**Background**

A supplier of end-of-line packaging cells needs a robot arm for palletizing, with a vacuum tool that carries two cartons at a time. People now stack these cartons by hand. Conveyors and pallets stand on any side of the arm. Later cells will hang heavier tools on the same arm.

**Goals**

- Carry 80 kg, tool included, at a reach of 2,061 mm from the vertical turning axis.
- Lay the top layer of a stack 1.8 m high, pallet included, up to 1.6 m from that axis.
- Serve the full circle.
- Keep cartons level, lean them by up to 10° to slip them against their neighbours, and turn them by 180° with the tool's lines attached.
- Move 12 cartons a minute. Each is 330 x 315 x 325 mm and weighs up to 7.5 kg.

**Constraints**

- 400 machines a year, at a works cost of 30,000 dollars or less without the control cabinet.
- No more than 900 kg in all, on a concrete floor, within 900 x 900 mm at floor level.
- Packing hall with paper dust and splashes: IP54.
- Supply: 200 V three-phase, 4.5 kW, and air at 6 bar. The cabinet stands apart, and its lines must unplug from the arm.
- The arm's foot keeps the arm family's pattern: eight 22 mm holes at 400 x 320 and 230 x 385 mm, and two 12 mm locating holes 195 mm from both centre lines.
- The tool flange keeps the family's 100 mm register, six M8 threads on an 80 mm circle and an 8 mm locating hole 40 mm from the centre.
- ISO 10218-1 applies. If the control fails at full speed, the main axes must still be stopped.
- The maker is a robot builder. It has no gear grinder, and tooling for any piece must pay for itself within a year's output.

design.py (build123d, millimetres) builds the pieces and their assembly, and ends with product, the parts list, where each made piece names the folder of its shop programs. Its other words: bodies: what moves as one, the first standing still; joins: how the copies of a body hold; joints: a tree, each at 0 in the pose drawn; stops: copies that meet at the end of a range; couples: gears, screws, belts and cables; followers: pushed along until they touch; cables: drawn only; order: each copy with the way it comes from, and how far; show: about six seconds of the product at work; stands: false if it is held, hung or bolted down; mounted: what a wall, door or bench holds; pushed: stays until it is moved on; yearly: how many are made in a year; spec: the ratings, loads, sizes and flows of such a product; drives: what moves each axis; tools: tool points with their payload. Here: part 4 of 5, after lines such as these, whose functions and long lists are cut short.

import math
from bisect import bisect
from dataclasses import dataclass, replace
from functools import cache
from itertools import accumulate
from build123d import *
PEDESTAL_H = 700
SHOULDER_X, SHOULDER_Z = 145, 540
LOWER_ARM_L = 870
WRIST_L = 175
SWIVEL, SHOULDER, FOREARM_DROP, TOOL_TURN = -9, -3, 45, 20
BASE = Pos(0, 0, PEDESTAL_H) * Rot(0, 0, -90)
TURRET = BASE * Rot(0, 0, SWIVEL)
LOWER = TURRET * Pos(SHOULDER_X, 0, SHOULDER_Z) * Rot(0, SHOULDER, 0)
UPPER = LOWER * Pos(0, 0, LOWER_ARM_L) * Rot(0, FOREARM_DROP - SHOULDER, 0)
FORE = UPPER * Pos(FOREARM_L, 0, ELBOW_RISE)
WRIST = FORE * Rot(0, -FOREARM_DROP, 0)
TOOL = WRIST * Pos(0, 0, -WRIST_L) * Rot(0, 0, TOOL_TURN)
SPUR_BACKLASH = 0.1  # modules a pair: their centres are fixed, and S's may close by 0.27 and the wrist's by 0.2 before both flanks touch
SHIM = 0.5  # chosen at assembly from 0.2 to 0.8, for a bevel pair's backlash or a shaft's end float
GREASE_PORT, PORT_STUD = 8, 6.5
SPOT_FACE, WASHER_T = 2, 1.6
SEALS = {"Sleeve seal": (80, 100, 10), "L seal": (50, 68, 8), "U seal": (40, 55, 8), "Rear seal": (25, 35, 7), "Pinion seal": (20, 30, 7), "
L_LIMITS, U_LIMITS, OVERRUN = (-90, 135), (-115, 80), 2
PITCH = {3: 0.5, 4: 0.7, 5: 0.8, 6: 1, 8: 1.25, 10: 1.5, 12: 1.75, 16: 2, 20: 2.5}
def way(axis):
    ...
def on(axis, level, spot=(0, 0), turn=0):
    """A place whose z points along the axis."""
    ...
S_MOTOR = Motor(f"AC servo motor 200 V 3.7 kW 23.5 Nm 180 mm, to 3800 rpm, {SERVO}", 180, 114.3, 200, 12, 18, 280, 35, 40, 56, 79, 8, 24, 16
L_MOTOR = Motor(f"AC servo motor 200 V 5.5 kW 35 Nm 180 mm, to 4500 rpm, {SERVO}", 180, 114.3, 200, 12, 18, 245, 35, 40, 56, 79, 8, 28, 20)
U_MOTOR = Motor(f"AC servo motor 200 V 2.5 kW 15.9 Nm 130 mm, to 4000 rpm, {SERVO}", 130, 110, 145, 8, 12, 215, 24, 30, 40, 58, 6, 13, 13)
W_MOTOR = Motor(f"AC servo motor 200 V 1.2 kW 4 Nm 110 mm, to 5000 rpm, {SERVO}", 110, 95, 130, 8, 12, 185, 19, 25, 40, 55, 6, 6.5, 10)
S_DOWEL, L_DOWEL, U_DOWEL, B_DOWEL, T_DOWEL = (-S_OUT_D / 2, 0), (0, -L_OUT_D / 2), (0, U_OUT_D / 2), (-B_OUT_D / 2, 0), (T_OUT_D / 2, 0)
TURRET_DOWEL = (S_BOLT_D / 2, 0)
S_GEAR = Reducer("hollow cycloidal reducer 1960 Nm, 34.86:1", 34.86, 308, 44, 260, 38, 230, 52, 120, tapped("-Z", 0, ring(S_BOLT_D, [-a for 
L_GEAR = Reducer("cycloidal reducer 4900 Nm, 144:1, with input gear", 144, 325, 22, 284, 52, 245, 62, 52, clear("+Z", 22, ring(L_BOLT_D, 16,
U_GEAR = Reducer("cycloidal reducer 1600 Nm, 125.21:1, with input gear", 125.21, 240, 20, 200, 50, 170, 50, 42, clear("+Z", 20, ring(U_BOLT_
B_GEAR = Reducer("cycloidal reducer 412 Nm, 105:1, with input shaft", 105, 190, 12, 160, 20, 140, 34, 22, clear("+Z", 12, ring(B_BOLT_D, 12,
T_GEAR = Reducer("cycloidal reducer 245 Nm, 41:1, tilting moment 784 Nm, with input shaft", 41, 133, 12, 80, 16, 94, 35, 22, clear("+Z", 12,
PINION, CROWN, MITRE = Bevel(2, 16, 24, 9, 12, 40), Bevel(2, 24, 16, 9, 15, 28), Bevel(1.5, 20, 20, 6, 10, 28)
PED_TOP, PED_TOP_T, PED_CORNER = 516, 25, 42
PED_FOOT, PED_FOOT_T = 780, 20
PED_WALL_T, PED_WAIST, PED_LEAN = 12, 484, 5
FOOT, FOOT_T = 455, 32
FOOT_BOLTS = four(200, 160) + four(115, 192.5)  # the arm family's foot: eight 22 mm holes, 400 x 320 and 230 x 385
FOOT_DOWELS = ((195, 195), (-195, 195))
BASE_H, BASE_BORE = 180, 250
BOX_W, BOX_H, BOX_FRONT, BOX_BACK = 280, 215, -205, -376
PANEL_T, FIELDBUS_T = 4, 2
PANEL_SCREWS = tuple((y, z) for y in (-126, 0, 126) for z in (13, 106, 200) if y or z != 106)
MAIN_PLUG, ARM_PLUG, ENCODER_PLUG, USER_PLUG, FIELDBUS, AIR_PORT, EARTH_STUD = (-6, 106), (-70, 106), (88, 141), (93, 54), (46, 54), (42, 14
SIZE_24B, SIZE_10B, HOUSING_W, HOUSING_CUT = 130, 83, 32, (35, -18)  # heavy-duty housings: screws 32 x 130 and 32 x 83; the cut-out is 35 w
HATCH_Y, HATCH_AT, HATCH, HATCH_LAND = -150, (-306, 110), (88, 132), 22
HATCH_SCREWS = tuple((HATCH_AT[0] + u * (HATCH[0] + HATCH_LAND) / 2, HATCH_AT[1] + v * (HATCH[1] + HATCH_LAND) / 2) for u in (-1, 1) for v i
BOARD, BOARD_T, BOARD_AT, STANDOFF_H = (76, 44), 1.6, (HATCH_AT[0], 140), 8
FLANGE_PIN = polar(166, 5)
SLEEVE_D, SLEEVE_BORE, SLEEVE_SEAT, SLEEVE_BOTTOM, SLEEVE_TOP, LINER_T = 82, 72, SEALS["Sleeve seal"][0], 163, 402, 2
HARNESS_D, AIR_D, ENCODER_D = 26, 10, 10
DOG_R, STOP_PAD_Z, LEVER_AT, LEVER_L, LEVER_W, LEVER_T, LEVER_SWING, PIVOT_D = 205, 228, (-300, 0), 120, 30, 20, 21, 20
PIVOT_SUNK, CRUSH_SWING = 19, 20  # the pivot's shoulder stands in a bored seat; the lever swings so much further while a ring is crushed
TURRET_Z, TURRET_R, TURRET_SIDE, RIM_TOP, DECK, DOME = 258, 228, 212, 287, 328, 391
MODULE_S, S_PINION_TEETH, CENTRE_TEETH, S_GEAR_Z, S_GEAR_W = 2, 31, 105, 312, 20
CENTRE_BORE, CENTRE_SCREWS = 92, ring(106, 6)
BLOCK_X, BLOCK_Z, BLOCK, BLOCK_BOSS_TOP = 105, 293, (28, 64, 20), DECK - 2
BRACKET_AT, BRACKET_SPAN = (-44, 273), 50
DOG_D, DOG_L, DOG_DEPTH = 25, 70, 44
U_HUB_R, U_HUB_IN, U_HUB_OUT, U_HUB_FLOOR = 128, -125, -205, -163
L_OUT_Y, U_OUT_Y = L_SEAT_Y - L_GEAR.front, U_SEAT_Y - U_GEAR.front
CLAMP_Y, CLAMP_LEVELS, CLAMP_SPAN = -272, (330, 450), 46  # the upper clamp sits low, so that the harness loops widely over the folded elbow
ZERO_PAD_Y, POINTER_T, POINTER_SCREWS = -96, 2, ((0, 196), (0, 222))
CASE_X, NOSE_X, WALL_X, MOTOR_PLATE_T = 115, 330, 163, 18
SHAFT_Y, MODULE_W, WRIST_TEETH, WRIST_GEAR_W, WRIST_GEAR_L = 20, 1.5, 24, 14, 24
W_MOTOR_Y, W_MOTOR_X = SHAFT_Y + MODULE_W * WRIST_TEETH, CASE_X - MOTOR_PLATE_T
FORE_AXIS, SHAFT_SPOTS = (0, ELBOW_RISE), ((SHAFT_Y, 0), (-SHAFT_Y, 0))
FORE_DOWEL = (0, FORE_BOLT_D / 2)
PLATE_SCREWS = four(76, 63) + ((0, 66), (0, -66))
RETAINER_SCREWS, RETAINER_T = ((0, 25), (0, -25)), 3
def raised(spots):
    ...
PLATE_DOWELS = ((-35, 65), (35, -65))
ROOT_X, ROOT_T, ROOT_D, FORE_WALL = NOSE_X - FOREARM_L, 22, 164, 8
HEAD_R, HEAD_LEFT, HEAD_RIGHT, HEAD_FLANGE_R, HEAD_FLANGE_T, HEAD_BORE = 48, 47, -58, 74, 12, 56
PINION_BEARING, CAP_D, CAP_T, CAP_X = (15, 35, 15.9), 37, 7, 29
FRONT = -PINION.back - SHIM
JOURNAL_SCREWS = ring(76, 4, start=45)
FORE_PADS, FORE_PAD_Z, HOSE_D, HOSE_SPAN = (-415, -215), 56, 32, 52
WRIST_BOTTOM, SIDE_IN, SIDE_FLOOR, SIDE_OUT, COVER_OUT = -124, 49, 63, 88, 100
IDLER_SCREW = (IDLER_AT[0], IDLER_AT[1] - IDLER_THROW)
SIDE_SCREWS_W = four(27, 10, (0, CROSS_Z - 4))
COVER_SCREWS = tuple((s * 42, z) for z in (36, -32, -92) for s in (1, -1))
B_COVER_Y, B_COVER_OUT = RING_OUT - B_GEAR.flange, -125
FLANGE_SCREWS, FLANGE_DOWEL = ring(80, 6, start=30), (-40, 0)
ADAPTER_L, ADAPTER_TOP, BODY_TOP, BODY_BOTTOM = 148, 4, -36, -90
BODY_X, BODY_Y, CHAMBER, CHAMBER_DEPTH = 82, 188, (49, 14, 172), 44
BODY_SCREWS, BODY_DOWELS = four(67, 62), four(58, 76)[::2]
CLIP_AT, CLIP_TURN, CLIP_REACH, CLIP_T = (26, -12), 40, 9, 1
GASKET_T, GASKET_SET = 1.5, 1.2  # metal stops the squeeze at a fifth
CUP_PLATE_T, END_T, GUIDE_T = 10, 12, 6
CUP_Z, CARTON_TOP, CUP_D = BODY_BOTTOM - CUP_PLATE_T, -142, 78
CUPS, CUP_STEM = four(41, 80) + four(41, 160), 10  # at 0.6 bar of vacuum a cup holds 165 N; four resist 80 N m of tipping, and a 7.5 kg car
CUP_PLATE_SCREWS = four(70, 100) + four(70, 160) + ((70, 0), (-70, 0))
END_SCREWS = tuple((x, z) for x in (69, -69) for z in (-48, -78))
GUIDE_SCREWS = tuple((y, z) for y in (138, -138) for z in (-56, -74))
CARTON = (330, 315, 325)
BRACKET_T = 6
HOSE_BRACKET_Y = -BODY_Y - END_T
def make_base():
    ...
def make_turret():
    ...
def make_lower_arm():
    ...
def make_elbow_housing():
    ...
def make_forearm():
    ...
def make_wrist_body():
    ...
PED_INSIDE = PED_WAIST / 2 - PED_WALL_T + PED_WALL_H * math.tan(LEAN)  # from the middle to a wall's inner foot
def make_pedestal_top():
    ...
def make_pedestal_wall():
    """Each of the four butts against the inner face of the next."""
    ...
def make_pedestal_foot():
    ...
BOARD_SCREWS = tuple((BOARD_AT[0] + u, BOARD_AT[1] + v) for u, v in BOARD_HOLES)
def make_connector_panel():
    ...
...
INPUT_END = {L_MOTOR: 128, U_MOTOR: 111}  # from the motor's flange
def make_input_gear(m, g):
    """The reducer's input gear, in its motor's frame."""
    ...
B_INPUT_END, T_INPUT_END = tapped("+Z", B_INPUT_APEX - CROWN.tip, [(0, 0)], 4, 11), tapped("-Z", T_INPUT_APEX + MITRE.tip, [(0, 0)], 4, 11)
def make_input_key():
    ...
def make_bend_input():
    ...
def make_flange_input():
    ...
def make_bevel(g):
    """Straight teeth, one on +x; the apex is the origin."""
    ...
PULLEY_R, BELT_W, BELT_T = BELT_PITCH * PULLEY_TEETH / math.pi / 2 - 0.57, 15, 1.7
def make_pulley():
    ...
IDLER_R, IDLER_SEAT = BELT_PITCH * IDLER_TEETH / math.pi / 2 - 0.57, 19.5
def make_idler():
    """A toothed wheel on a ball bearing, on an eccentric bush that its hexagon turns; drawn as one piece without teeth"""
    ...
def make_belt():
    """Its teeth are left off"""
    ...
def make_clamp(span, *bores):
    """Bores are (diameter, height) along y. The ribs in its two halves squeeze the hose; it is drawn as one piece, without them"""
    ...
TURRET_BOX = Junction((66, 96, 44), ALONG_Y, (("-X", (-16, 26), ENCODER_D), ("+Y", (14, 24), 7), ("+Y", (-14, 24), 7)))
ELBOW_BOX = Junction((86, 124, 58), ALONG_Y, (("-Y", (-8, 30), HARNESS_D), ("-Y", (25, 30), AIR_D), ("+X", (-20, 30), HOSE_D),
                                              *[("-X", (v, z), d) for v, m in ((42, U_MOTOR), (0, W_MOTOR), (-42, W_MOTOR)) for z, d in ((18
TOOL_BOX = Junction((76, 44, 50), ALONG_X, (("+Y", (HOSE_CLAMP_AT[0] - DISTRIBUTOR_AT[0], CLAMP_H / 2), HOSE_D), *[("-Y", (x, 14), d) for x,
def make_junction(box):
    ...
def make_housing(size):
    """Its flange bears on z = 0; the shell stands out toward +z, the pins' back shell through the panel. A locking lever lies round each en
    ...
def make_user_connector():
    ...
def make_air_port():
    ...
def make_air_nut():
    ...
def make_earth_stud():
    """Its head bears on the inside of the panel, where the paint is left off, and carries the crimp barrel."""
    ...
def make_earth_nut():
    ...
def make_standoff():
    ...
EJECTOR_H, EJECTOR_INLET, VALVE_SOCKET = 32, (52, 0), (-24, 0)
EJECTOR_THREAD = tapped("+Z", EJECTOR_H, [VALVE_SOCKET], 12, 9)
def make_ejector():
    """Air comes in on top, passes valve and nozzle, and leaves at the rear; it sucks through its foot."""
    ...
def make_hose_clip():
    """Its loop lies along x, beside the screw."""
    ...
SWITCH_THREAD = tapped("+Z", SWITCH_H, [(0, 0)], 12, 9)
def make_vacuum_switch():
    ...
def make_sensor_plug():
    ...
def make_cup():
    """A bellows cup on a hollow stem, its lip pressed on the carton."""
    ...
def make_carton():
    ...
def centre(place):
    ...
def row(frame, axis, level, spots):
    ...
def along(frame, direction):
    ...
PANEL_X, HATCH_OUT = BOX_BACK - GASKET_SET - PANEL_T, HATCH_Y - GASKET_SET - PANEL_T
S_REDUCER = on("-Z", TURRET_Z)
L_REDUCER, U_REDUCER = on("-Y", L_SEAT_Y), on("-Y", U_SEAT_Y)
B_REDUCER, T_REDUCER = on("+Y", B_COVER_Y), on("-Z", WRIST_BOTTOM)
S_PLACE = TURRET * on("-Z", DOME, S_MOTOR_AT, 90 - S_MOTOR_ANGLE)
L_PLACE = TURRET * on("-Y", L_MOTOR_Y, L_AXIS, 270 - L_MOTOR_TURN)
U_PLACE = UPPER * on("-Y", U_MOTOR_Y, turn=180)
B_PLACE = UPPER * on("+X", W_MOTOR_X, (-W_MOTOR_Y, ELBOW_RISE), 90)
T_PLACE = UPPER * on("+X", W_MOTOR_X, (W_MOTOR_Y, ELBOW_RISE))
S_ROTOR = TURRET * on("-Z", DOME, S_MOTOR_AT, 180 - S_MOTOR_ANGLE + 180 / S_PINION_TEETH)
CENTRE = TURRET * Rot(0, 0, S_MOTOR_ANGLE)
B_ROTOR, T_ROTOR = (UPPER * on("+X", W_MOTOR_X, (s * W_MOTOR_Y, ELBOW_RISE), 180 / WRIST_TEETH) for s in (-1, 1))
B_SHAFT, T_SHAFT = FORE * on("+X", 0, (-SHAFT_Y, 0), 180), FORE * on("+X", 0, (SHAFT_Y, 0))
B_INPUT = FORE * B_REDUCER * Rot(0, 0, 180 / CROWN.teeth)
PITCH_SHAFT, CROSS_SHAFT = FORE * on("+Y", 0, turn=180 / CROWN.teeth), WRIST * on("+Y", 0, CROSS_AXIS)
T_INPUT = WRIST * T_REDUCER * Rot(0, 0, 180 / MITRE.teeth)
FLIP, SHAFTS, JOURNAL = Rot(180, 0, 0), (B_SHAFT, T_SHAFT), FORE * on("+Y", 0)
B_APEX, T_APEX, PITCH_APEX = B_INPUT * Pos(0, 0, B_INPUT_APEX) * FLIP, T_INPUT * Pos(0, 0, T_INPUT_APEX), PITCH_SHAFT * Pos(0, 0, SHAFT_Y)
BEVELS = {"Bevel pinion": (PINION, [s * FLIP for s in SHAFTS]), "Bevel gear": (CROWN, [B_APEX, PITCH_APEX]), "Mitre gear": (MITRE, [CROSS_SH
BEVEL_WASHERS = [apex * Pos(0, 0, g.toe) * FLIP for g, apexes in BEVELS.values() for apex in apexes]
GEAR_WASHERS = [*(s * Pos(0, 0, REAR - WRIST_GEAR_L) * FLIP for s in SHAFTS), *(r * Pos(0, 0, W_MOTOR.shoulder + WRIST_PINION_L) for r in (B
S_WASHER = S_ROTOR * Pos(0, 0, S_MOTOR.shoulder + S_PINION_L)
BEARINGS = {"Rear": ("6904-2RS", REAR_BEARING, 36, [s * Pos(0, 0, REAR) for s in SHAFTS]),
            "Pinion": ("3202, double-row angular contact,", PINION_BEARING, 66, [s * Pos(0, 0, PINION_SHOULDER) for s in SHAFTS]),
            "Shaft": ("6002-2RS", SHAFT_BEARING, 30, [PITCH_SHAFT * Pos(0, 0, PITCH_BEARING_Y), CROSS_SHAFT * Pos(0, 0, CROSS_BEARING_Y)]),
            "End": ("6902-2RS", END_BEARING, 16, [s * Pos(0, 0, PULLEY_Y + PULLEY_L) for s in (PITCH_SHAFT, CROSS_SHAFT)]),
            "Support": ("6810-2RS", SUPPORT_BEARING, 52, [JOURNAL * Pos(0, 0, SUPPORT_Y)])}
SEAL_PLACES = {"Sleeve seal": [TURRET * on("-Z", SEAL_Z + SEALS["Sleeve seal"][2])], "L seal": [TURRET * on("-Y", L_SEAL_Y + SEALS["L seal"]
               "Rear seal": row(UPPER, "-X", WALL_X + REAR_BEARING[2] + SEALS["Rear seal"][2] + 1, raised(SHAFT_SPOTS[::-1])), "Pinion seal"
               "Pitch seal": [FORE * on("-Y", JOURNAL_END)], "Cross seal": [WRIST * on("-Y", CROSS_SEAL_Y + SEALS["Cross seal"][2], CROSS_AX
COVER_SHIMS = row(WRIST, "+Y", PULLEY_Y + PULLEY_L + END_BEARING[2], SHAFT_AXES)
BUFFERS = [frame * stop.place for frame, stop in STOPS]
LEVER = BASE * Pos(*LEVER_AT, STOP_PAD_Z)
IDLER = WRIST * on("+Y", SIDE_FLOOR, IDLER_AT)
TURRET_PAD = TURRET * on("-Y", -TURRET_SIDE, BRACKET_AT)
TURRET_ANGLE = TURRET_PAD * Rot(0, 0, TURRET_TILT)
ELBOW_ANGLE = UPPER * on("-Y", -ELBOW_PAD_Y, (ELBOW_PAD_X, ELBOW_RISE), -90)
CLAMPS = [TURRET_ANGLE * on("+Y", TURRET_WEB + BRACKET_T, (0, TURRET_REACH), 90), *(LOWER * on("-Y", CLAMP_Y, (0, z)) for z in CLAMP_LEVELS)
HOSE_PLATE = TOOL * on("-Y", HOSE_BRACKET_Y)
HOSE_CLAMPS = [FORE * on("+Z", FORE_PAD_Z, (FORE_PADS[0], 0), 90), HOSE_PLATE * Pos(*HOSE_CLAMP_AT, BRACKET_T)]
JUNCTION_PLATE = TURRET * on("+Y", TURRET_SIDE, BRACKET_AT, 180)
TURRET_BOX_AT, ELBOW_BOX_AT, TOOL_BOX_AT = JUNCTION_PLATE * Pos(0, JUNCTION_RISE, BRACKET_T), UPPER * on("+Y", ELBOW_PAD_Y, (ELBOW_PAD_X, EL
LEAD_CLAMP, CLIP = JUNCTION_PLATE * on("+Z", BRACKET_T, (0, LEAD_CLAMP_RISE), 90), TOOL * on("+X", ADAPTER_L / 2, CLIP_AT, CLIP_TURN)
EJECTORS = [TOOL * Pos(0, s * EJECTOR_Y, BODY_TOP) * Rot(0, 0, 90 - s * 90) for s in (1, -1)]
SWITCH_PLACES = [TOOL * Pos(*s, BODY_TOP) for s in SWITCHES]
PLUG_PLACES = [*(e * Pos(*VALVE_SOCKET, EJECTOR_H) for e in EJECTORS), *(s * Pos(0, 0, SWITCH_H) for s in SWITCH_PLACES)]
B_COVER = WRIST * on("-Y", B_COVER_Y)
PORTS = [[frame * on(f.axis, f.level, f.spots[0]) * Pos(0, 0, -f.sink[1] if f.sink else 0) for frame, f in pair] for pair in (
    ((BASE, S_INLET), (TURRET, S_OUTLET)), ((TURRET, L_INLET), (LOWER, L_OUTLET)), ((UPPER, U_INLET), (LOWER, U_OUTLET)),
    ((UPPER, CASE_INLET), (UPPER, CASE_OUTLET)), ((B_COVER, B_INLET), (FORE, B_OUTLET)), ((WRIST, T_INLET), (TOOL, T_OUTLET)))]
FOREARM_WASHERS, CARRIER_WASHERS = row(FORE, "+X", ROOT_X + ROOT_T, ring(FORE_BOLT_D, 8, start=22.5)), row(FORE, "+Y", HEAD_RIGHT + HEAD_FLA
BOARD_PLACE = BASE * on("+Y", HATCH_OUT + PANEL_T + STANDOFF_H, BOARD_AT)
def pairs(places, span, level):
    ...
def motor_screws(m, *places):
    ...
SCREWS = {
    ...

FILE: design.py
    "U case screw": (10, 40, row(UPPER * U_REDUCER, "+Z", U_GEAR.flange, U_GEAR.case_holes.spots)),
    "U input screw": (6, 65, [U_PLACE * Pos(0, 0, INPUT_END[U_MOTOR])]),
    "U hub screw": (12, 45, row(LOWER * Pos(0, 0, LOWER_ARM_L), "-Y", U_HUB_FLOOR, U_GEAR.out_holes.spots)),
    "Small motor screw": (8, 25, motor_screws(U_MOTOR, U_PLACE) + motor_screws(W_MOTOR, B_PLACE, T_PLACE)),
    "Motor plate screw": (6, 25, row(UPPER, "-X", W_MOTOR_X + 6.5, raised(PLATE_SCREWS))),
    "Retainer screw": (5, 12, row(UPPER, "-X", WALL_X - RETAINER_T, raised(RETAINER_SCREWS))),
    "Gear screw": (6, 14, [w * Pos(0, 0, 2) for w in GEAR_WASHERS]),
    "Bevel screw": (4, 10, [w * Pos(0, 0, 1.5) for w in BEVEL_WASHERS]),
    "Forearm screw": (10, 45, [w * Pos(0, 0, WASHER_T) for w in FOREARM_WASHERS]),
    "B carrier screw": (8, 25, [w * Pos(0, 0, WASHER_T) for w in CARRIER_WASHERS]),
    "Journal screw": (5, 16, row(JOURNAL, "+Z", JOURNAL_HOLES.level - JOURNAL_HOLES.sink[1], JOURNAL_SCREWS)),
    "B case screw": (6, 40, row(WRIST, "-Y", B_COVER_Y - B_COVER_RIM, B_GEAR.case_holes.spots)),
    "Side case screw": (6, 25, row(WRIST, "+Y", SIDE_FLOOR - 6.5, SIDE_SCREWS_W)),
    "Idler screw": (4, 25, row(WRIST, "+Y", SIDE_FLOOR + IDLER_SEAT, [IDLER_SCREW])),
    "Side cover screw": (5, 20, row(WRIST, "+Y", COVER_OUT - COVER_SEAT, COVER_SCREWS)),
    "T case screw": (5, 25, row(WRIST * T_REDUCER, "+Z", T_GEAR.flange, T_GEAR.case_holes.spots)),
    "Flange screw": (6, 20, row(TOOL, "-Z", 7, T_GEAR.out_holes.spots)),
    "Bracket screw": (6, 16, pairs([TURRET_PAD, JUNCTION_PLATE, ELBOW_ANGLE], BRACKET_SPAN, BRACKET_T)),
    "Clamp screw": (6, 60, pairs(CLAMPS, CLAMP_SPAN, CLAMP_H) + pairs(HOSE_CLAMPS, HOSE_SPAN, CLAMP_H) + pairs([LEAD_CLAMP], CLAMP_SPAN, CLAMP_H)),
    "Junction screw": (6, 20, [s for place, box in ((TURRET_BOX_AT, TURRET_BOX), (ELBOW_BOX_AT, ELBOW_BOX), (TOOL_BOX_AT, TOOL_BOX)) for s in row(place, "+Z", box.screw_seat, box.screws)]),
    "Adapter screw": (8, 25, row(TOOL, "-Z", -12, FLANGE_SCREWS)),
    "Clip screw": (4, 10, [CLIP * Pos(0, 0, 2 * CLIP_T)]),
    "Body screw": (8, 30, row(TOOL, "-Z", BODY_TOP - 17, BODY_SCREWS)),
    "Cup plate screw": (5, 20, row(TOOL, "-Z", CUP_Z, CUP_PLATE_SCREWS)),
    "Ejector screw": (5, 20, row(TOOL, "+Z", BODY_TOP + EJECTOR_H - 20, EJECTOR_SCREWS)),
    "End plate screw": (6, 25, row(TOOL, "+Y", BODY_Y + END_T, [s for s in END_SCREWS if s not in SENSOR_BRACKET_HOLES])),
    "Tool bracket screw": (6, 30, row(TOOL, "+Y", BODY_Y + END_T + BRACKET_T, SENSOR_BRACKET_HOLES) + row(TOOL, "-Y", HOSE_BRACKET_Y - BRACKET_T, END_SCREWS)),
    "Guide screw": (6, 16, row(TOOL, "+X", BODY_X + GUIDE_T, GUIDE_SCREWS) + row(TOOL, "-X", -BODY_X - GUIDE_T, GUIDE_SCREWS)),
}
# name: diameter, length, places, the pieces that hold them. All but the hardened stop pin are ISO 2338. They are m6, a light drive fit in H7 holes, with retaining compound; drawn at their nominal size
DOWELS = {
    "Foot dowel": (12, 40, row(BASE, "+Z", -18, FOOT_DOWELS), ["Pedestal top", "Base"]),
    "Flange dowel": (10, 36, [BASE * Pos(*FLANGE_PIN, BASE_H - 14)], ["Base"]),
    "S dowel": (12, 30, [BASE * on("-Z", CARRIER_Z + 16, S_DOWEL)], ["S reducer carrier"]),
    "Turret dowel": (10, 24, [TURRET * Pos(*TURRET_DOWEL, TURRET_Z - 12)], ["S reducer case"]),
    "Stop pin": (DOG_D, DOG_L, [TURRET * on("-Z", TURRET_Z + DOG_DEPTH, (DOG_R, 0))], ["Turret"]),
    "L dowel": (12, 30, [LOWER * on("-Y", L_OUT_Y + 16, L_DOWEL)], ["L reducer carrier"]),
    "U dowel": (10, 26, [LOWER * Pos(0, 0, LOWER_ARM_L) * on("-Y", U_OUT_Y + 14, U_DOWEL)], ["U reducer carrier"]),
    "Plate dowel": (6, 20, row(UPPER, "+X", CASE_X - 10, raised(PLATE_DOWELS)), ["Elbow housing"] * 2),
    "Forearm dowel": (8, 20, [FORE * on("+X", ROOT_X - 12, FORE_DOWEL)], ["Elbow housing"]),
    "B dowel": (6, 16, [FORE * on("+Y", HEAD_RIGHT - 9, B_DOWEL)], ["B reducer carrier"]),
    "Cover dowel": (5, 14, row(WRIST, "+Y", SIDE_OUT - 9, SIDE_CASE_OUTER[-1].spots), ["Side case"] * 2),
    "T dowel": (6, 20, [TOOL * on("-Z", CARRIER_FACE + 10, T_DOWEL)], ["T reducer carrier"]),
    "Tool dowel": (8, 20, [TOOL * Pos(*FLANGE_DOWEL, -8)], ["Tool flange"]),
    "Body dowel": (6, 18, row(TOOL, "+Z", BODY_TOP - 10, BODY_DOWELS), ["Vacuum body"] * 2),
}


def screws(name):
    size, length, places = SCREWS[name]
    return [place * make_screw(size, length) for place in places]


def dowels(name):
    d, length, places, _ = DOWELS[name]
    return [place * make_dowel(d, length) for place in places]


def rings(name, inner):
    _, size, _, places = BEARINGS[name]
    return [place * make_bearing(*size, inner) for place in places]


def seals(name):
    return [place * make_lip_seal(*SEALS[name]) for place in SEAL_PLACES[name]]


def bevels(name):
    g, apexes = BEVELS[name]
    return [apex * make_bevel(g) for apex in apexes]


def shims(name):
    g, apexes = BEVELS[name]
    return [apex * Pos(0, 0, g.back) * make_ring(g.bore + 0.1, g.bore + 6, SHIM) for apex in apexes]


def keys(key, *places):
    shaft, middle, length = key
    return [place * Pos(0, 0, middle) * make_key(shaft, length) for place in places]


def case_seal(g, k=0):
    return Pos(0, 0, seal_levels(g)[k]) * make_o_ring(g.pilot - 2 * SEAL_GROOVE[0], SEAL_CORD)


if __name__ == "__main__":
    SHOULDER_CASE = TURRET * Pos(SHOULDER_X, 0, SHOULDER_Z) * L_REDUCER
    wall, block, gear, guide, end_plate = make_pedestal_wall(), make_shipping_block(), make_wrist_gear(), make_carton_guide(), make_end_plate()
    shaft, pinion, pinion_shaft, buffer, elbow_buffer = make_drive_shaft(), make_wrist_pinion(), make_pinion_shaft(), make_stop_buffer(), make_elbow_buffer()
    assembly = Compound(children=[
        BASE * Pos(0, 0, -PEDESTAL_H) * make_pedestal_foot(),  # Pedestal foot-1
        *[BASE * Rot(0, 0, 90 * k) * Pos(0, -PED_INSIDE, PED_FOOT_T - PEDESTAL_H) * Rot(90 - PED_LEAN, 0, 0) * wall for k in range(4)],  # Pedestal wall
        BASE * Pos(0, 0, -PED_TOP_T) * make_pedestal_top(),  # Pedestal top-1
        BASE * make_base(),  # Base-1
        *[p * make_ring(21, 37, 3) for p in row(BASE, "+Z", FOOT_T, FOOT_BOLTS)],  # Foot washer
        LEVER * make_stop_lever(),  # Stop lever-1
        LEVER * Pos(0, 0, -PIVOT_SUNK) * make_pivot_screw(),  # Pivot screw-1
        *[p * buffer for p in BUFFERS[:4]],  # Stop buffer
        *[p * elbow_buffer for p in BUFFERS[4:]],  # Elbow buffer
        BASE * make_cable_transit(),  # Cable transit-1
        BASE * on("+X", BOX_BACK - GASKET_SET - (GASKET_T - GASKET_SET) / 2) * make_panel_gasket(),  # Panel gasket-1
        BASE * on("+X", PANEL_X) * make_connector_panel(),  # Connector panel-1
        BASE * on("-X", PANEL_X, MAIN_PLUG) * make_housing(SIZE_24B),  # Main connector-1
        BASE * on("-X", PANEL_X, ARM_PLUG) * make_housing(SIZE_24B),  # Arm connector-1
        BASE * on("-X", PANEL_X, ENCODER_PLUG) * make_housing(SIZE_10B),  # Encoder connector-1
        BASE * on("-X", PANEL_X, USER_PLUG) * make_user_connector(),  # User connector-1
        BASE * on("-X", PANEL_X + (GASKET_T - GASKET_SET) / 2, FIELDBUS) * make_fieldbus_gasket(),  # Fieldbus gasket-1
        BASE * on("-X", PANEL_X - GASKET_SET, FIELDBUS) * make_fieldbus_cover(),  # Fieldbus cover-1
        BASE * on("-X", PANEL_X, AIR_PORT) * make_air_port(),  # Air port-1
        BASE * on("+X", PANEL_X + PANEL_T, AIR_PORT) * make_air_nut(),  # Air port nut-1
        *[p * make_ring(6.4, 12, GASKET_SET) for p in row(BASE, "-X", BOX_BACK, PANEL_SCREWS) + row(BASE, "-Y", HATCH_Y, HATCH_SCREWS)],  # Panel spacer

        BASE * on("+X", PANEL_X + PANEL_T, EARTH_STUD) * make_earth_stud(),  # Earth stud-1
        *[BASE * on("-X", PANEL_X - 5.2 * k, EARTH_STUD) * make_earth_nut() for k in (0, 1)],  # Earth nut
        BASE * on("-Y", HATCH_Y + (GASKET_T - GASKET_SET) / 2) * make_hatch_gasket(),  # Hatch gasket-1
        BASE * on("-Y", HATCH_Y - GASKET_SET) * make_hatch_cover(),  # Hatch cover-1
        *[p * make_standoff() for p in row(BASE, "+Y", HATCH_OUT, BOARD_SCREWS)],  # Standoff
        BOARD_PLACE * make_battery_board(),  # Battery board-1
        BASE * make_swivel_flange(),  # Swivel flange-1
        BASE * make_cable_sleeve(),  # Cable sleeve-1
        BASE * S_REDUCER * make_reducer_carrier(S_GEAR),  # S reducer carrier-1
        TURRET * S_REDUCER * make_reducer_case(S_GEAR),  # S reducer case-1
        CENTRE * S_REDUCER * make_swivel_input(),  # S reducer input-1
        TURRET * S_REDUCER * case_seal(S_GEAR),  # S O-ring-1
        CENTRE * Pos(0, 0, S_GEAR_Z) * make_centre_gear(),  # Centre gear-1
        TURRET * make_turret(),  # Turret-1
        *seals("Sleeve seal"),  # Sleeve seal
        BASE * Pos(0, 0, SLEEVE_BOTTOM) * make_sleeve_liner(),  # Sleeve liner-1
        *[BASE * p * make_sleeve_grommet() for p in (on("-Z", SLEEVE_BOTTOM), on("+Z", SLEEVE_TOP))],  # Sleeve grommet
        *[p * block for axis in ("+Y", "-Y") for p in row(TURRET, axis, int(axis[0] + "1") * TURRET_SIDE, [(BLOCK_X, BLOCK_Z), (-BLOCK_X, BLOCK_Z)])],  # Shipping block
        S_PLACE * make_motor(S_MOTOR),  # S motor-1
        S_ROTOR * make_rotor(S_MOTOR),  # S rotor-1
        S_PLACE * motor_seal(S_MOTOR),  # S motor seal-1
        S_PLACE * make_brake(S_MOTOR),  # S brake-1
        S_PLACE * make_encoder(S_MOTOR),  # S encoder-1
        S_WASHER * FLIP * make_swivel_pinion(),  # Swivel pinion-1
        S_WASHER * make_ring(8.4, 44, 3),  # Pinion washer-1
        SHOULDER_CASE * make_reducer_case(L_GEAR),  # L reducer case-1
        LOWER * L_REDUCER * make_reducer_carrier(L_GEAR),  # L reducer carrier-1
        L_PLACE * make_input_gear(L_MOTOR, L_GEAR),  # L reducer input-1
        SHOULDER_CASE * case_seal(L_GEAR),  # L O-ring-1
        *seals("L seal"),  # L seal
        L_PLACE * make_motor(L_MOTOR),  # L motor-1
        L_PLACE * make_rotor(L_MOTOR),  # L rotor-1
        L_PLACE * motor_seal(L_MOTOR),  # L motor seal-1
        L_PLACE * make_brake(L_MOTOR),  # L brake-1
        L_PLACE * make_encoder(L_MOTOR),  # L encoder-1
        LOWER * make_lower_arm(),  # Lower arm-1
        LOWER * on("-Y", ZERO_PAD_Y + POINTER_T) * make_zero_pointer(),  # Zero pointer-1
        LOWER * Pos(0, 0, LOWER_ARM_L) * U_REDUCER * make_reducer_carrier(U_GEAR),  # U reducer carrier-1
        UPPER * U_REDUCER * make_reducer_case(U_GEAR),  # U reducer case-1
        U_PLACE * make_input_gear(U_MOTOR, U_GEAR),  # U reducer input-1
        UPPER * U_REDUCER * case_seal(U_GEAR),  # U O-ring-1
        *seals("U seal"),  # U seal
        UPPER * make_elbow_housing(),  # Elbow housing-1
        U_PLACE * make_motor(U_MOTOR),  # U motor-1
        U_PLACE * make_rotor(U_MOTOR),  # U rotor-1
        U_PLACE * motor_seal(U_MOTOR),  # U motor seal-1
        U_PLACE * make_brake(U_MOTOR),  # U brake-1
        U_PLACE * make_encoder(U_MOTOR),  # U encoder-1
        UPPER * on("-X", CASE_X, FORE_AXIS) * make_motor_plate(),  # Motor plate-1
        *[p * make_motor(W_MOTOR) for p in (B_PLACE, T_PLACE)],  # Wrist motor
        *[p * make_rotor(W_MOTOR) for p in (B_ROTOR, T_ROTOR)],  # Wrist rotor
        *[p * motor_seal(W_MOTOR) for p in (B_PLACE, T_PLACE)],  # Wrist motor seal
        *[p * make_brake(W_MOTOR) for p in (B_PLACE, T_PLACE)],  # Wrist brake
        *[p * make_encoder(W_MOTOR) for p in (B_PLACE, T_PLACE)],  # Wrist encoder
        *[p * FLIP * gear for p in GEAR_WASHERS[:2]],  # Wrist gear
        *[p * FLIP * pinion for p in GEAR_WASHERS[2:]],  # Wrist pinion
        *[p * make_ring(6.4, 24, 2) for p in GEAR_WASHERS],  # Gear washer
        UPPER * on("-X", WALL_X, FORE_AXIS) * make_bearing_retainer(),  # Bearing retainer-1
        *[p * shaft for p in SHAFTS],  # Drive shaft
        *keys(GEAR_KEY, *SHAFTS),  # Gear key
        *rings("Rear", True),  # Rear bearing inner
        *rings("Rear", False),  # Rear bearing outer
        *seals("Rear seal"),  # Rear seal
        *[p * pinion_shaft for p in SHAFTS],  # Pinion shaft
        *keys(PINION_KEY, *SHAFTS),  # Pinion key
        *rings("Pinion", True),  # Pinion bearing inner
        *rings("Pinion", False),  # Pinion bearing outer
        *[p * Pos(0, 0, FRONT) * make_snap_ring(PINION_BEARING[1]) for p in SHAFTS],  # Pinion snap ring
        *seals("Pinion seal"),  # Pinion seal
        *bevels("Bevel pinion"),  # Bevel pinion
        *bevels("Bevel gear"),  # Bevel gear
        *bevels("Mitre gear"),  # Mitre gear
        *shims("Bevel pinion"),  # Pinion shim
        *shims("Bevel gear"),  # Gear shim
        *shims("Mitre gear"),  # Mitre shim
        *[p * make_ring(4.3, 15, 1.5) for p in BEVEL_WASHERS[:2] + BEVEL_WASHERS[4:]],  # Bevel washer
        *[p * make_ring(4.3, 20, 1.5) for p in BEVEL_WASHERS[2:4]],  # Wide bevel washer
        FORE * make_forearm(),  # Forearm-1
        *[p * make_ring(10.5, 18, WASHER_T) for p in FOREARM_WASHERS],  # Forearm washer
        *[p * make_ring(8.4, 15, WASHER_T) for p in CARRIER_WASHERS],  # Carrier washer
        *[p * make_end_cap() for p in row(FORE, "+X", CAP_X, SHAFT_SPOTS)],  # End cap
        FORE * B_REDUCER * make_reducer_carrier(B_GEAR),  # B reducer carrier-1
        WRIST * B_REDUCER * make_reducer_case(B_GEAR),  # B reducer case-1
        B_INPUT * make_bend_input(),  # B reducer input-1
        B_INPUT * make_input_key(),  # Input key-1
        *[WRIST * B_REDUCER * case_seal(B_GEAR, k) for k in (0, 1)],  # B O-ring
        WRIST * make_wrist_body(),  # Wrist body-1
        B_COVER * make_wrist_cover(),  # Wrist cover-1
        JOURNAL * make_wrist_journal(),  # Wrist journal-1
        FORE * on("-Y", PITCH_BEARING_Y) * make_snap_ring(SHAFT_BEARING[1]),  # Journal snap ring-1
        *rings("Support", True),  # Support bearing inner
        *rings("Support", False),  # Support bearing outer
        WRIST * make_side_case(),  # Side case-1
        WRIST * on("+Y", X_RING_Y) * make_x_ring(),  # Journal X-ring-1
        WRIST * make_side_cover(),  # Side cover-1
        PITCH_SHAFT * make_pitch_shaft(),  # Pitch shaft-1
        CROSS_SHAFT * make_cross_shaft(),  # Cross shaft-1
        *rings("Shaft", True),  # Shaft bearing inner
        *rings("Shaft", False),  # Shaft bearing outer
        *rings("End", True),  # End bearing inner
        *rings("End", False),  # End bearing outer
        *[p * make_ring(22.1, 27.9, SHIM) for p in COVER_SHIMS],  # Bearing shim
        *seals("Pitch seal"),  # Pitch seal
        *seals("Cross seal"),  # Cross seal
        *keys(CROWN_KEY, PITCH_SHAFT),  # Bevel key
        *keys(MITRE_KEY, CROSS_SHAFT, T_APEX),  # Mitre key
        *keys(PULLEY_KEY, PITCH_SHAFT, CROSS_SHAFT),  # Pulley key
        *[p * Pos(0, 0, PULLEY_Y) * make_pulley() for p in (PITCH_SHAFT, CROSS_SHAFT)],  # Pulley
        WRIST * on("-Y", PULLEY_Y + 3 + BELT_W) * make_belt(),  # Belt-1
        IDLER * make_idler(),  # Belt idler-1
        WRIST * T_REDUCER * make_reducer_case(T_GEAR),  # T reducer case-1
        TOOL * on("-Z", WRIST_L + WRIST_BOTTOM) * make_reducer_carrier(T_GEAR),  # T reducer carrier-1
        T_INPUT * make_flange_input(),  # T reducer input-1
        WRIST * T_REDUCER * case_seal(T_GEAR),  # T O-ring-1
        TOOL * make_tool_flange(),  # Tool flange-1
        *[inlet * make_nipple() for inlet, _ in PORTS],  # Grease nipple
        *[outlet * make_grease_plug() for _, outlet in PORTS],  # Grease plug
        TURRET_ANGLE * make_turret_bracket(),  # Turret bracket-1
        ELBOW_ANGLE * make_elbow_bracket(),  # Elbow bracket-1
        JUNCTION_PLATE * make_junction_plate(),  # Junction plate-1
        TURRET_BOX_AT * make_junction(TURRET_BOX),  # Turret junction-1
        ELBOW_BOX_AT * make_junction(ELBOW_BOX),  # Elbow junction-1
        TOOL_BOX_AT * make_junction(TOOL_BOX),  # Tool junction-1
        *[p * make_clamp(CLAMP_SPAN, (HARNESS_D, CLAMP_RISE), (AIR_D, AIR_RISE)) for p in CLAMPS],  # Harness clamp
        *[p * make_clamp(HOSE_SPAN, (HOSE_D, CLAMP_H / 2)) for p in HOSE_CLAMPS],  # Hose clamp
        LEAD_CLAMP * make_clamp(CLAMP_SPAN, (L_MOTOR.lead, L_LEAD_RISE), (S_MOTOR.lead, S_LEAD_RISE)),  # Lead clamp-1
        TOOL * make_tool_adapter(),  # Tool adapter-1
        CLIP * make_hose_clip(),  # Hose clip-1
        TOOL * make_vacuum_body(),  # Vacuum body-1
        TOOL * Pos(0, 0, BODY_BOTTOM - (GASKET_T - GASKET_SET) / 2) * make_tool_gasket(),  # Tool gasket-1
        TOOL * Pos(0, 0, CUP_Z) * make_cup_plate(),  # Cup plate-1
        *[TOOL * Pos(*s, CUP_Z) * make_cup() for s in CUPS],  # Bellows cup
        *[TOOL * Rot(0, 0, a) * on("-Y", -BODY_Y, (0, END_MID)) * end_plate for a in (180, 0)],  # End plate
        *[TOOL * Rot(0, 0, a) * on("+X", BODY_X) * guide for a in (0, 180)],  # Carton guide
        HOSE_PLATE * make_hose_bracket(),  # Hose bracket-1
        TOOL * on("-Y", BODY_Y + END_T + BRACKET_T) * make_sensor_bracket(),  # Sensor bracket-1
        *[p * make_ejector() for p in EJECTORS],  # Ejector
        *[p * Pos(0, 0, 0.8) * make_o_ring(11, 2) for p in EJECTORS],  # Ejector O-ring
        *[p * make_vacuum_switch() for p in SWITCH_PLACES],  # Vacuum switch
        *[p * make_sensor_plug() for p in PLUG_PLACES],  # Sensor plug
        *[TOOL * Pos(0, s * CARTON[1] / 2, CARTON_TOP) * make_carton() for s in (1, -1)],  # Carton
        *screws("Foot bolt"),  # Foot bolt
        *screws("Panel screw"),  # Panel screw
        *screws("Hatch screw"),  # Hatch screw
        *screws("Connector screw"),  # Connector screw
        *screws("Fieldbus screw"),  # Fieldbus screw
        *screws("Board screw"),  # Board screw
        *screws("Buffer screw"),  # Buffer screw
        *screws("S carrier screw"),  # S carrier screw
        *screws("Swivel flange screw"),  # Swivel flange screw
        *screws("Centre gear screw"),  # Centre gear screw
        *screws("Turret screw"),  # Turret screw
        *screws("Pinion screw"),  # Pinion screw
        *screws("Big motor screw"),  # Big motor screw
        *screws("Block screw"),  # Block screw
        *screws("L case screw"),  # L case screw
        *screws("L input screw"),  # L input screw
        *screws("L hub screw"),  # L hub screw
        *screws("Pointer screw"),  # Pointer screw
        *screws("U case screw"),  # U case screw
        *screws("U input screw"),  # U input screw
        *screws("U hub screw"),  # U hub screw
        *screws("Small motor screw"),  # Small motor screw
        *screws("Motor plate screw"),  # Motor plate screw
        *screws("Retainer screw"),  # Retainer screw
        *screws("Gear screw"),  # Gear screw
        *screws("Bevel screw"),  # Bevel screw
        *screws("Forearm screw"),  # Forearm screw
        *screws("B carrier screw"),  # B carrier screw
        *screws("Journal screw"),  # Journal screw
        *screws("B case screw"),  # B case screw
        *screws("Side case screw"),  # Side case screw
        *screws("Idler screw"),  # Idler screw
        *screws("Side cover screw"),  # Side cover screw
        *screws("T case screw"),  # T case screw
        *screws("Flange screw"),  # Flange screw
        *screws("Bracket screw"),  # Bracket screw
        *screws("Clamp screw"),  # Clamp screw
        *screws("Junction screw"),  # Junction screw
        *screws("Adapter screw"),  # Adapter screw
        *screws("Clip screw"),  # Clip screw
        *screws("Body screw"),  # Body screw
        *screws("Cup plate screw"),  # Cup plate screw
        *screws("Ejector screw"),  # Ejector screw
        *screws("End plate screw"),  # End plate screw
        *screws("Tool bracket screw"),  # Tool bracket screw
        *screws("Guide screw"),  # Guide screw
        *dowels("Foot dowel"),  # Foot dowel
        *dowels("Flange dowel"),  # Flange dowel
        *dowels("S dowel"),  # S dowel
        *dowels("Turret dowel"),  # Turret dowel
        *dowels("Stop pin"),  # Stop pin
        *dowels("L dowel"),  # L dowel
        *dowels("U dowel"),  # U dowel
        *dowels("Plate dowel"),  # Plate dowel
        *dowels("Forearm dowel"),  # Forearm dowel
        *dowels("B dowel"),  # B dowel
        *dowels("Cover dowel"),  # Cover dowel
        *dowels("T dowel"),  # T dowel
        *dowels("Tool dowel"),  # Tool dowel
        *dowels("Body dowel"),  # Body dowel
    ])


# ================================================================ product
def some(name, *numbers):
    return [f"{name}-{k}" for k in numbers]


def every(name):
    return some(name, *range(1, len({**SCREWS, **DOWELS}[name][2]) + 1))


def ports(inlets, outlets):
    return some("Grease nipple", *inlets) + some("Grease plug", *outlets)


def both(*names):
    return [copy for name in names for copy in some(name, 1, 2)]


def first(*names):
    return [f"{name}-1" for name in names]


WHITE, BLACK, BLUE, BARE, STEEL = "#ecece6 paint", "#17171a paint", "#1f2f86 paint", "aluminium", "steel"
# The A356 castings come from the foundry aged to T6, and the iron ones stress-relieved; these steps aren't listed
MADE = {
    "Pedestal foot": ("mild steel S235", BLACK), "Pedestal wall": ("mild steel S235", BLACK), "Pedestal top": ("mild steel S235", BLACK),
    "Base": ("cast iron", WHITE), "Panel gasket": ("rubber NBR", "black rubber"), "Connector panel": ("mild steel S235", WHITE), "Fieldbus cover": ("mild steel S235", WHITE), "Battery board": ("FR4", "green plastic"),
    "Swivel flange": ("mild steel S235", WHITE), "Cable sleeve": ("steel C45", "blackened steel"),
    "Turret": ("ductile iron", WHITE), "Shipping block": ("mild steel S235", "blackened steel"), "Lower arm": ("ductile iron", WHITE),
    "Elbow housing": ("aluminium A356", WHITE), "Motor plate": ("aluminium 6061-T6", WHITE), "Bearing retainer": ("mild steel S235", "blackened steel"),
    "Drive shaft": ("alloy steel 42CrMo4", STEEL), "Forearm": ("aluminium A356", WHITE), "Wrist body": ("aluminium A356", WHITE), "Wrist cover": ("aluminium 6061-T6", WHITE),
    "Side case": ("aluminium 6061-T6", WHITE), "Side cover": ("aluminium 6061-T6", WHITE), "Pitch shaft": ("alloy steel 42CrMo4", STEEL), "Cross shaft": ("alloy steel 42CrMo4", STEEL), "Tool flange": ("steel C45", "#a88d3a zinc"),
    "Turret bracket": ("mild steel S235", WHITE), "Elbow bracket": ("mild steel S235", WHITE), "Junction plate": ("mild steel S235", WHITE),
    "Tool adapter": ("aluminium 6063-T6", BLUE), "Vacuum body": ("aluminium 6061-T6", BARE), "Tool gasket": ("rubber NBR", "black rubber"), "Cup plate": ("aluminium 6061-T6", BARE),
    "End plate": ("aluminium 6061-T6", BLUE), "Carton guide": ("aluminium 6061-T6", BARE), "Hose bracket": ("mild steel S235", "#6b6560 paint"), "Sensor bracket": ("mild steel S235", BLACK),
    "Fieldbus gasket": ("rubber NBR", "black rubber"), "Sleeve liner": ("HDPE", "black plastic"), "Stop lever": ("wear steel 450 HB", WHITE), "Zero pointer": ("mild steel S235", WHITE),
    "Pinion shaft": ("alloy steel 42CrMo4", STEEL), "Wrist journal": ("steel C45", "blackened steel"),
    "Hatch cover": ("mild steel S235", WHITE), "Hatch gasket": ("rubber NBR", "black rubber"), "Stop buffer": ("structural steel S355", BLACK), "Elbow buffer": ("structural steel S355", BLACK),
}


def bought(name, finish, material="steel", grams=None, threads=None, **more):
    return {"bought": name, "finish": finish, "material": material, **({"grams": round(grams)} if grams else {}), **({"threads": threads} if threads else {}), **more}


def stud(d, start, end, pitch=None):
    return [{"male": True, "d": d, "pitch": pitch or PITCH[d], "from": [0, 0, start], "to": [0, 0, end]}]


def motor_pieces(name, m):
    return {f"{name} motor": bought(m.name, BLACK, grams=620 * m.kg), f"{name} rotor": bought(m.name, STEEL, grams=230 * m.kg, threads=m.shaft_thread.threads()),
            f"{name} brake": bought(m.name, "blackened steel", grams=120 * m.kg), f"{name} encoder": bought(m.name, BLACK, grams=30 * m.kg), f"{name} motor seal": bought(m.name, *FKM)}


def reducer_pieces(name, g, finish, input_holes=None):
    return {f"{name} reducer case": bought(g.name, finish, grams=610 * g.kg, threads=g.case_holes.threads() if g.case_holes.thread else None),
            f"{name} reducer carrier": bought(g.name, STEEL, grams=360 * g.kg, threads=g.out_holes.threads()),
            f"{name} reducer input": bought(g.name, STEEL, grams=30 * g.kg, threads=input_holes and input_holes.threads())}


PAINTED = ("Pointer screw", "Swivel flange screw", "Turret screw", "L hub screw", "U hub screw", "Forearm screw", "B carrier screw", "B case screw", "Side cover screw", "T case screw")
BRIGHT = ("Clip screw", "End plate screw", "Tool bracket screw", "Guide screw", "Ejector screw", "Cup plate screw", "Panel screw", "Hatch screw", "Connector screw", "Fieldbus screw", "Board screw")
RUBBER, FKM = ("black rubber", "rubber NBR"), ("#4a2f25 rubber", "rubber FKM")
BOUGHT = {
    **{name: {"bought": f"ISO4762 M{size}x{length}", "finish": WHITE if name in PAINTED else "zinc steel" if name in BRIGHT else "blackened steel"} for name, (size, length, _) in SCREWS.items()},
    **{name: {"bought": f"ISO2338 {d}x{length}"} for name, (d, length, *_) in DOWELS.items()},
    **motor_pieces("S", S_MOTOR), **motor_pieces("L", L_MOTOR), **motor_pieces("U", U_MOTOR), **motor_pieces("Wrist", W_MOTOR),
    **reducer_pieces("S", S_GEAR, "#9a9c9a paint", S_INPUT_HOLES), **reducer_pieces("L", L_GEAR, "blackened steel"), **reducer_pieces("U", U_GEAR, "blackened steel"),
    **reducer_pieces("B", B_GEAR, WHITE, B_INPUT_END), **reducer_pieces("T", T_GEAR, WHITE, T_INPUT_END),
    **{f"{name} O-ring": {"bought": f"ORING {g.pilot - 2 * SEAL_GROOVE[0]}x{SEAL_CORD}"} for name, g in zip("SLUBT", (S_GEAR, L_GEAR, U_GEAR, B_GEAR, T_GEAR))},
    "Ejector O-ring": {"bought": "ORING 11x2"}, "Foot washer": {"bought": "ISO7089 M20"}, "Standoff": {"bought": f"STANDOFF M3x{PANEL_T + STANDOFF_H}"},
    "Sleeve grommet": bought("edge grommet for tube 80 x 6", *RUBBER), "Cable transit": bought("round cable transit 100, IP67, for five cables", "black rubber", "rubber EPDM"),
    **{name: bought("radial shaft seal DIN 3760 FKM {} x {} x {}".format(*size), *FKM) for name, size in SEALS.items()}, "End cap": bought(f"sealing cap {CAP_D} x {CAP_T}", *RUBBER),
    "Journal X-ring": bought("X-ring AS568-153 NBR {} x {}".format(*X_RING), *RUBBER),
    "Stop pin": bought(f"hardened dowel pin DIN 6325 {DOG_D} m6 x {DOG_L}, 60 HRC", STEEL, "bearing steel 100Cr6"),
    "Pivot screw": bought(f"shoulder screw {PIVOT_D} x {PIVOT_L:g}, M16, 12.9", "blackened steel", threads=stud(16, 0, -PIVOT_THREAD)),
    "Pinion washer": bought("shaft end washer 8.4 x 44 x 3", STEEL), "Gear washer": bought("shaft end washer 6.4 x 24 x 2", STEEL),
    "Bevel washer": bought("shaft end washer 4.3 x 15 x 1.5", STEEL), "Wide bevel washer": bought("shaft end washer 4.3 x 20 x 1.5", STEEL),
    "Forearm washer": bought("hardened washer 10.5 x 18 x 1.6", WHITE), "Carrier washer": bought("hardened washer 8.4 x 15 x 1.6", WHITE),
    **{name: bought(f"parallel key DIN 6885 {size}", STEEL) for name, size in (("Gear key", "A 6 x 6 x 18"), ("Pinion key", "A 4 x 4 x 20"), ("Input key", "B 5 x 5 x 14"), ("Bevel key", "A 5 x 5 x 12"), ("Mitre key", "A 3 x 3 x 14"), ("Pulley key", "A 5 x 5 x 16"))},
    **{f"{name} bearing {side}": bought("ball bearing {} {} x {} x {}".format(kind, *size), STEEL, grams=grams / 2) for name, (kind, size, grams, _) in BEARINGS.items() for side in ("inner", "outer")},
    **{f"{name} snap ring": bought(f"snap ring for bores SB {size[1]}", "blackened steel", "spring steel", flexible=True) for name, size in (("Pinion", PINION_BEARING), ("Journal", SHAFT_BEARING))},
    # Servo gears run at up to 11 m/s and need ground flanks (quality 6), so all come from a gear maker; the swivel pair is sold with the hollow reducer.
    "Centre gear": bought(f"centre gear m{MODULE_S} z{CENTRE_TEETH}, 16MnCr5, case-hardened and ground for {SPUR_BACKLASH * MODULE_S:g} backlash, bore {CENTRE_BORE}", STEEL),
    **{name: bought(f"spur gear m{module} z{teeth}, 16MnCr5, case-hardened and ground for {SPUR_BACKLASH * module:g} backlash, keyed bore {bore}, {length:g} long", STEEL) for name, module, teeth, bore, length in (
        ("Swivel pinion", MODULE_S, S_PINION_TEETH, S_MOTOR.shaft, S_PINION_L), ("Wrist gear", MODULE_W, WRIST_TEETH, W_MOTOR.shaft, WRIST_GEAR_L), ("Wrist pinion", MODULE_W, WRIST_TEETH, W_MOTOR.shaft, WRIST_PINION_L))},
    **{name: bought(f"{name.lower()} m{g.module} z{g.teeth}, hardened and ground, keyed bore {g.bore}", STEEL) for name, (g, _) in BEVELS.items()},
    **{f"{name} shim": bought(f"shim ring DIN 988 {bore} x {bore + 6} x {SHIM}", STEEL) for name, bore in (("Pinion", PINION.bore), ("Gear", CROWN.bore), ("Mitre", MITRE.bore), ("Bearing", 22))},
    "Pulley": bought("timing pulley HTD 24-5M-15, keyed bore 15", STEEL), "Belt": bought("timing belt HTD 295-5M-15", "black rubber", "rubber CR"),
    "Belt idler": bought("eccentric idler HTD 18-5M-15 with sealed ball bearing, throw 1.5", STEEL),
    "Grease nipple": bought("grease nipple DIN 71412 A M8", "zinc steel", threads=stud(GREASE_PORT, 0, -PORT_STUD)),
    "Grease plug": bought("screw plug M8 with bonded seal", WHITE, threads=stud(GREASE_PORT, 0, -PORT_STUD)),
    "Main connector": bought("heavy-duty keyed connector 24 B, 400 V 140 A on paired 70 A poles, with earth contact, gasket and cable clamp", "#8d9094 paint", "aluminium A380", 620),
    "Arm connector": bought("heavy-duty keyed connector 24 B, 400 V 70 A, 16 A and brake modules, with earth contact, gasket and cable clamp", "#8d9094 paint", "aluminium A380", 560),
    "Encoder connector": bought("heavy-duty keyed connector 10 B, 42 poles, 10 A, with shield clamp and gasket", "#8d9094 paint", "aluminium A380", 300),
    "User connector": bought("round keyed connector, shell 24, 24 poles, 24 V 3 A, with gasket and cap", "#8d9094 paint", "aluminium A380", 90),
    "Air port": bought("bulkhead air fitting 3/8 in, M16 x 1.5", "brass", "brass C360", threads=stud(16, 0, -22, 1.5)), "Air port nut": {"bought": "ISO4035 M16x1.5"},
    "Earth stud": bought("earth stud M6 with serrated head and crimp lug", "brass", "brass C360", threads=stud(6, 0, -22)), "Earth nut": {"bought": "ISO4032 M6"}, "Panel spacer": bought("shim ring 6 x 12 x 1.2", STEEL),
    "Turret junction": bought("encoder terminal box with glands, 24 V 2 A", WHITE, "aluminium A380", 420), "Elbow junction": bought("terminal box with glands and air coupling, 400 V 76 A", WHITE, "aluminium A380", 850),
    "Tool junction": bought("sensor and air distributor, 24 V", "black plastic", "PA6-GF30", 190),
    "Harness clamp": bought("twin pipe clamp 26 and 10 mm", "black plastic", "PP"), "Hose clamp": bought("pipe clamp 32 mm", "#b9c4c0 plastic", "PP"),
    "Lead clamp": bought("twin pipe clamp 20 and 16 mm", "black plastic", "PP"), "Hose clip": bought("P-clip 6 mm", "zinc steel"),
    "Ejector": bought("vacuum ejector 6 bar with normally open supply valve and blow-off valve 24 V 2 W, filter and silencer", BLUE, "aluminium 6061-T6", 380, EJECTOR_THREAD.threads(1)),
    "Vacuum switch": bought("vacuum switch 24 V, M10 port with sealing ring", "stainless steel", "stainless steel 304", 55, stud(10, 0, -10) + SWITCH_THREAD.threads(1)),
    "Sensor plug": bought("M12 keyed cable plug, 4 poles", "#f0621e plastic", "PA6", 12, stud(12, 0, -7, 1)),

    "Bellows cup": bought("bellows suction cup 78 mm, polyurethane, M10 stem with sealing ring", "#0f7a45 rubber", "TPU", 75, stud(CUP_STEM, 0, CUP_PLATE_T)),
    "Carton": bought("corrugated carton 330 x 315 x 325", "#d9d4d2 paint", "card", 450, prop=True),  # drawn empty
}

BODIES = {
    "base": first("Base"),
    "stop lever": first("Stop lever"),
    "turret": [*first("Turret", "Turret dowel", "S reducer case", "S O-ring", "Sleeve seal", "S motor", "S motor seal", "S brake", "S encoder", "L reducer case", "L O-ring", "L seal", "L motor", "L motor seal", "L brake", "L encoder",
                      "Turret bracket", "Junction plate", "Turret junction", "Harness clamp", "Lead clamp"), *some("Shipping block", 1, 2, 3, 4), "Stop pin-1", *some("Stop buffer", 3, 4), *some("Buffer screw", 3, 4), *ports([2], [1]),
               *every("Turret screw"), *every("Big motor screw"), *every("Block screw"), *every("L case screw"), *every("Bracket screw")[:4], *some("Clamp screw", 1, 2, 13, 14), *every("Junction screw")[:2]],
    "centre gear": [*first("S reducer input", "Centre gear"), *every("Centre gear screw")],
    "S rotor": first("S rotor", "Swivel pinion", "Pinion washer", "Pinion screw"),
    "L rotor": first("L rotor", "L reducer input", "L input screw"),
    "lower arm": [*first("Lower arm", "L reducer carrier", "U reducer carrier", "L dowel", "U dowel", "Zero pointer"), *some("Harness clamp", 2, 3), *ports([], [2, 3]),
                  *every("L hub screw"), *every("U hub screw"), *every("Pointer screw"), *every("Clamp screw")[2:6]],
    "upper arm": [*first("Elbow housing", "U reducer case", "U O-ring", "U seal", "U motor", "U motor seal", "U brake", "U encoder", "Motor plate", "Bearing retainer", "Forearm", "Forearm dowel", "B dowel", "B reducer carrier",
                         "Wrist journal", "Journal snap ring", "Pitch seal", "Shaft bearing outer", "Support bearing inner", "Elbow bracket", "Elbow junction", "Hose clamp"),
                  *both("Wrist motor", "Wrist motor seal", "Wrist brake", "Wrist encoder", "Rear bearing outer", "Rear seal", "Pinion bearing outer", "Pinion snap ring", "Pinion seal", "End cap", "Plate dowel"),
                  *both("Elbow buffer"), *some("Buffer screw", 5, 6), *ports([3, 4], [4, 5]), "Harness clamp-4", *some("Forearm washer", *range(1, 9)), *some("Carrier washer", *range(1, 9)),
                  *[c for name in ("U case screw", "Small motor screw", "Motor plate screw", "Retainer screw", "Forearm screw", "B carrier screw", "Journal screw") for c in every(name)],
                  *every("Bracket screw")[4:], *every("Clamp screw")[6:10], *every("Junction screw")[2:4]],
    "U rotor": first("U rotor", "U reducer input", "U input screw"),
    **{f"{axis} rotor": [f"Wrist rotor-{k}", f"Wrist pinion-{k}", f"Gear washer-{k + 2}", f"Gear screw-{k + 2}"] for k, axis in ((1, "B"), (2, "T"))},
    **{f"{axis} shaft": [f"{name}-{k}" for name in ("Drive shaft", "Wrist gear", "Gear washer", "Gear screw", "Gear key", "Rear bearing inner", "Pinion shaft", "Pinion key", "Pinion bearing inner", "Pinion shim", "Bevel pinion", "Bevel washer", "Bevel screw")]
       for k, axis in ((1, "B"), (2, "T"))},
    "B input": [*first("B reducer input", "Input key", "Gear shim", "Bevel gear", "Wide bevel washer"), "Bevel screw-3"],
    "wrist": [*first("Wrist body", "B reducer case", "Wrist cover", "Support bearing outer", "Side case", "Journal X-ring", "Side cover", "Cross seal", "T reducer case", "T O-ring", "Belt", "Belt idler", "Idler screw"),
              *both("B O-ring", "Bearing shim", "End bearing outer"), "Shaft bearing outer-2", *ports([5, 6], []),
              *[c for name in ("B case screw", "Side case screw", "Side cover screw", "T case screw", "Cover dowel") for c in every(name)]],
    "pitch shaft": [*first("Pitch shaft", "Bevel key", "Pulley key", "Pulley", "Shaft bearing inner", "End bearing inner"), "Gear shim-2", "Bevel gear-2", "Wide bevel washer-2", "Bevel screw-4"],
    "cross shaft": [*first("Cross shaft", "Mitre key", "Mitre shim", "Mitre gear"), "Pulley key-2", "Pulley-2", "Shaft bearing inner-2", "End bearing inner-2", "Bevel washer-3", "Bevel screw-5"],
    "T input": ["T reducer input-1", "Mitre key-2", "Mitre shim-2", "Mitre gear-2", "Bevel washer-4", "Bevel screw-6"],
    "tool": [*first("Tool flange", "T reducer carrier", "T dowel", "Tool dowel", "Tool adapter", "Hose clip", "Clip screw", "Vacuum body", "Tool gasket", "Cup plate", "Hose bracket", "Sensor bracket", "Tool junction"), "Hose clamp-2", *ports([], [6]),
             *both("Body dowel", "End plate", "Carton guide", "Ejector", "Ejector O-ring", "Vacuum switch", "Carton"), *some("Sensor plug", 1, 2, 3, 4), *some("Bellows cup", *range(1, len(CUPS) + 1)),
             *[c for name in ("Flange screw", "Adapter screw", "Body screw", "Cup plate screw", "Ejector screw", "End plate screw", "Tool bracket screw", "Guide screw") for c in every(name)], *every("Clamp screw")[10:12], *every("Junction screw")[4:]],
}


def hinge(name, parent, child, frame, axis, limits=None, **more):
    return {"name": name, "type": "hinge", "on": parent, "moves": child, "at": centre(frame), "axis": along(frame, way(axis)), **({"range": limits} if limits else {}), **more}


ELBOW_ANGLE_NOW = FOREARM_DROP - SHOULDER
# The ranges are the controller's; S, L and U meet their buffers two degrees further on.
JOINTS = [
    hinge("S", "base", "turret", TURRET, "+Z", [-180 - SWIVEL, 180 - SWIVEL]),
    hinge("L", "turret", "lower arm", LOWER, "+Y", [limit - SHOULDER for limit in L_LIMITS], after={"U": -155}),  # the elbow opens before the arm bows right down
    # The controller counts U from level, +35 to -160. The same 195 degrees are set against the lower arm here, 115 open to 80 folded
    hinge("U", "lower arm", "upper arm", UPPER, "+Y", [limit - ELBOW_ANGLE_NOW for limit in U_LIMITS]),
    # The controller keeps the tool within 15 degrees of plumb; the range here is the bend against the forearm, 125 degrees each way
    hinge("B", "upper arm", "wrist", WRIST, "+Y", [FOREARM_DROP - 215, FOREARM_DROP + 35]),
    # The flange turns 360 degrees each way; with this tool's dress hose the controller is set to -45 and +225
    hinge("T", "wrist", "tool", TOOL, "+Z", [-360 - TOOL_TURN, 360 - TOOL_TURN]),
    hinge("stop lever", "base", "stop lever", LEVER, "+Z", [-LEVER_SWING, LEVER_SWING]),
    hinge("centre gear", "turret", "centre gear", CENTRE, "+Z"), hinge("S rotor", "turret", "S rotor", S_ROTOR, "-Z"),
    hinge("L rotor", "turret", "L rotor", L_PLACE, "-Z"), hinge("U rotor", "upper arm", "U rotor", U_PLACE, "-Z"),
    hinge("B input", "upper arm", "B input", B_APEX, "+Z"), hinge("B shaft", "upper arm", "B shaft", B_SHAFT, "-Z"), hinge("B rotor", "upper arm", "B rotor", B_ROTOR, "-Z"),
    hinge("T input", "wrist", "T input", T_APEX, "+Z"), hinge("cross shaft", "wrist", "cross shaft", CROSS_SHAFT, "+Z"), hinge("pitch shaft", "upper arm", "pitch shaft", PITCH_SHAFT, "+Z"),
    hinge("T shaft", "upper arm", "T shaft", T_SHAFT, "-Z"), hinge("T rotor", "upper arm", "T rotor", T_ROTOR, "-Z"),
]


def couple(follows, drive, ratio, a, b, **more):
    return {"follows": follows, "drive": drive, "ratio": ratio, "between": [a, b], **more}


BEVEL_RATIO, SPUR_RATIO = CROWN.teeth / PINION.teeth, CENTRE_TEETH / S_PINION_TEETH
COUPLES = [
    *[couple(follows, axis, sign * g.ratio, f"{axis} reducer input-1", f"{axis} reducer carrier-1", unit=True)
      for follows, axis, g, sign in (("centre gear", "S", S_GEAR, -1), ("L rotor", "L", L_GEAR, 1), ("U rotor", "U", U_GEAR, -1), ("T input", "T", T_GEAR, -1))],
    couple("B input", "B", B_GEAR.ratio - 1, "B reducer input-1", "B reducer case-1", unit=True),  # its carrier stands still, and its case turns
    couple("S rotor", "centre gear", -SPUR_RATIO, "Swivel pinion-1", "Centre gear-1"),
    couple("B shaft", "B input", -BEVEL_RATIO, "Bevel pinion-1", "Bevel gear-1"), couple("B rotor", "B shaft", -1, "Wrist pinion-1", "Wrist gear-1"),
    couple("cross shaft", "T input", -1, "Mitre gear-1", "Mitre gear-2"),
    {"follows": "pitch shaft", "drive": "cross shaft", "between": ["Pulley-2", "Pulley-1"], "belt": "Belt-1"},
    couple("T shaft", "pitch shaft", -BEVEL_RATIO, "Bevel pinion-2", "Bevel gear-2"), couple("T rotor", "T shaft", -1, "Wrist pinion-2", "Wrist gear-2"),
]
# Rated: motor torque x ratio x 0.8, or the reducer's own rating where that is lower. The amplifiers limit the peaks, and hold T to what its belt and mitre gears bear.
# At full reach weight and payload ask 3,520 N m of L and 1,480 of U; a brisk start brings L to some 6,000.
DRIVES = [
    {"joint": "S", "by": ["S motor-1", "S rotor-1"], "rated": 1960, "peak": 4900, "speed": 170, "brake": True},
    {"joint": "L", "by": ["L motor-1", "L rotor-1"], "rated": 4030, "peak": 9030, "speed": 170, "brake": True},
    {"joint": "U", "by": ["U motor-1", "U rotor-1"], "rated": 1590, "peak": 3960, "speed": 170, "brake": True},
    {"joint": "B", "by": ["Wrist motor-1", "Wrist rotor-1"], "rated": 412, "peak": 1029, "speed": 170, "brake": True},
    {"joint": "T", "by": ["Wrist motor-2", "Wrist rotor-2"], "rated": 58, "peak": 117, "speed": 350, "brake": True, "with": "B"},
]
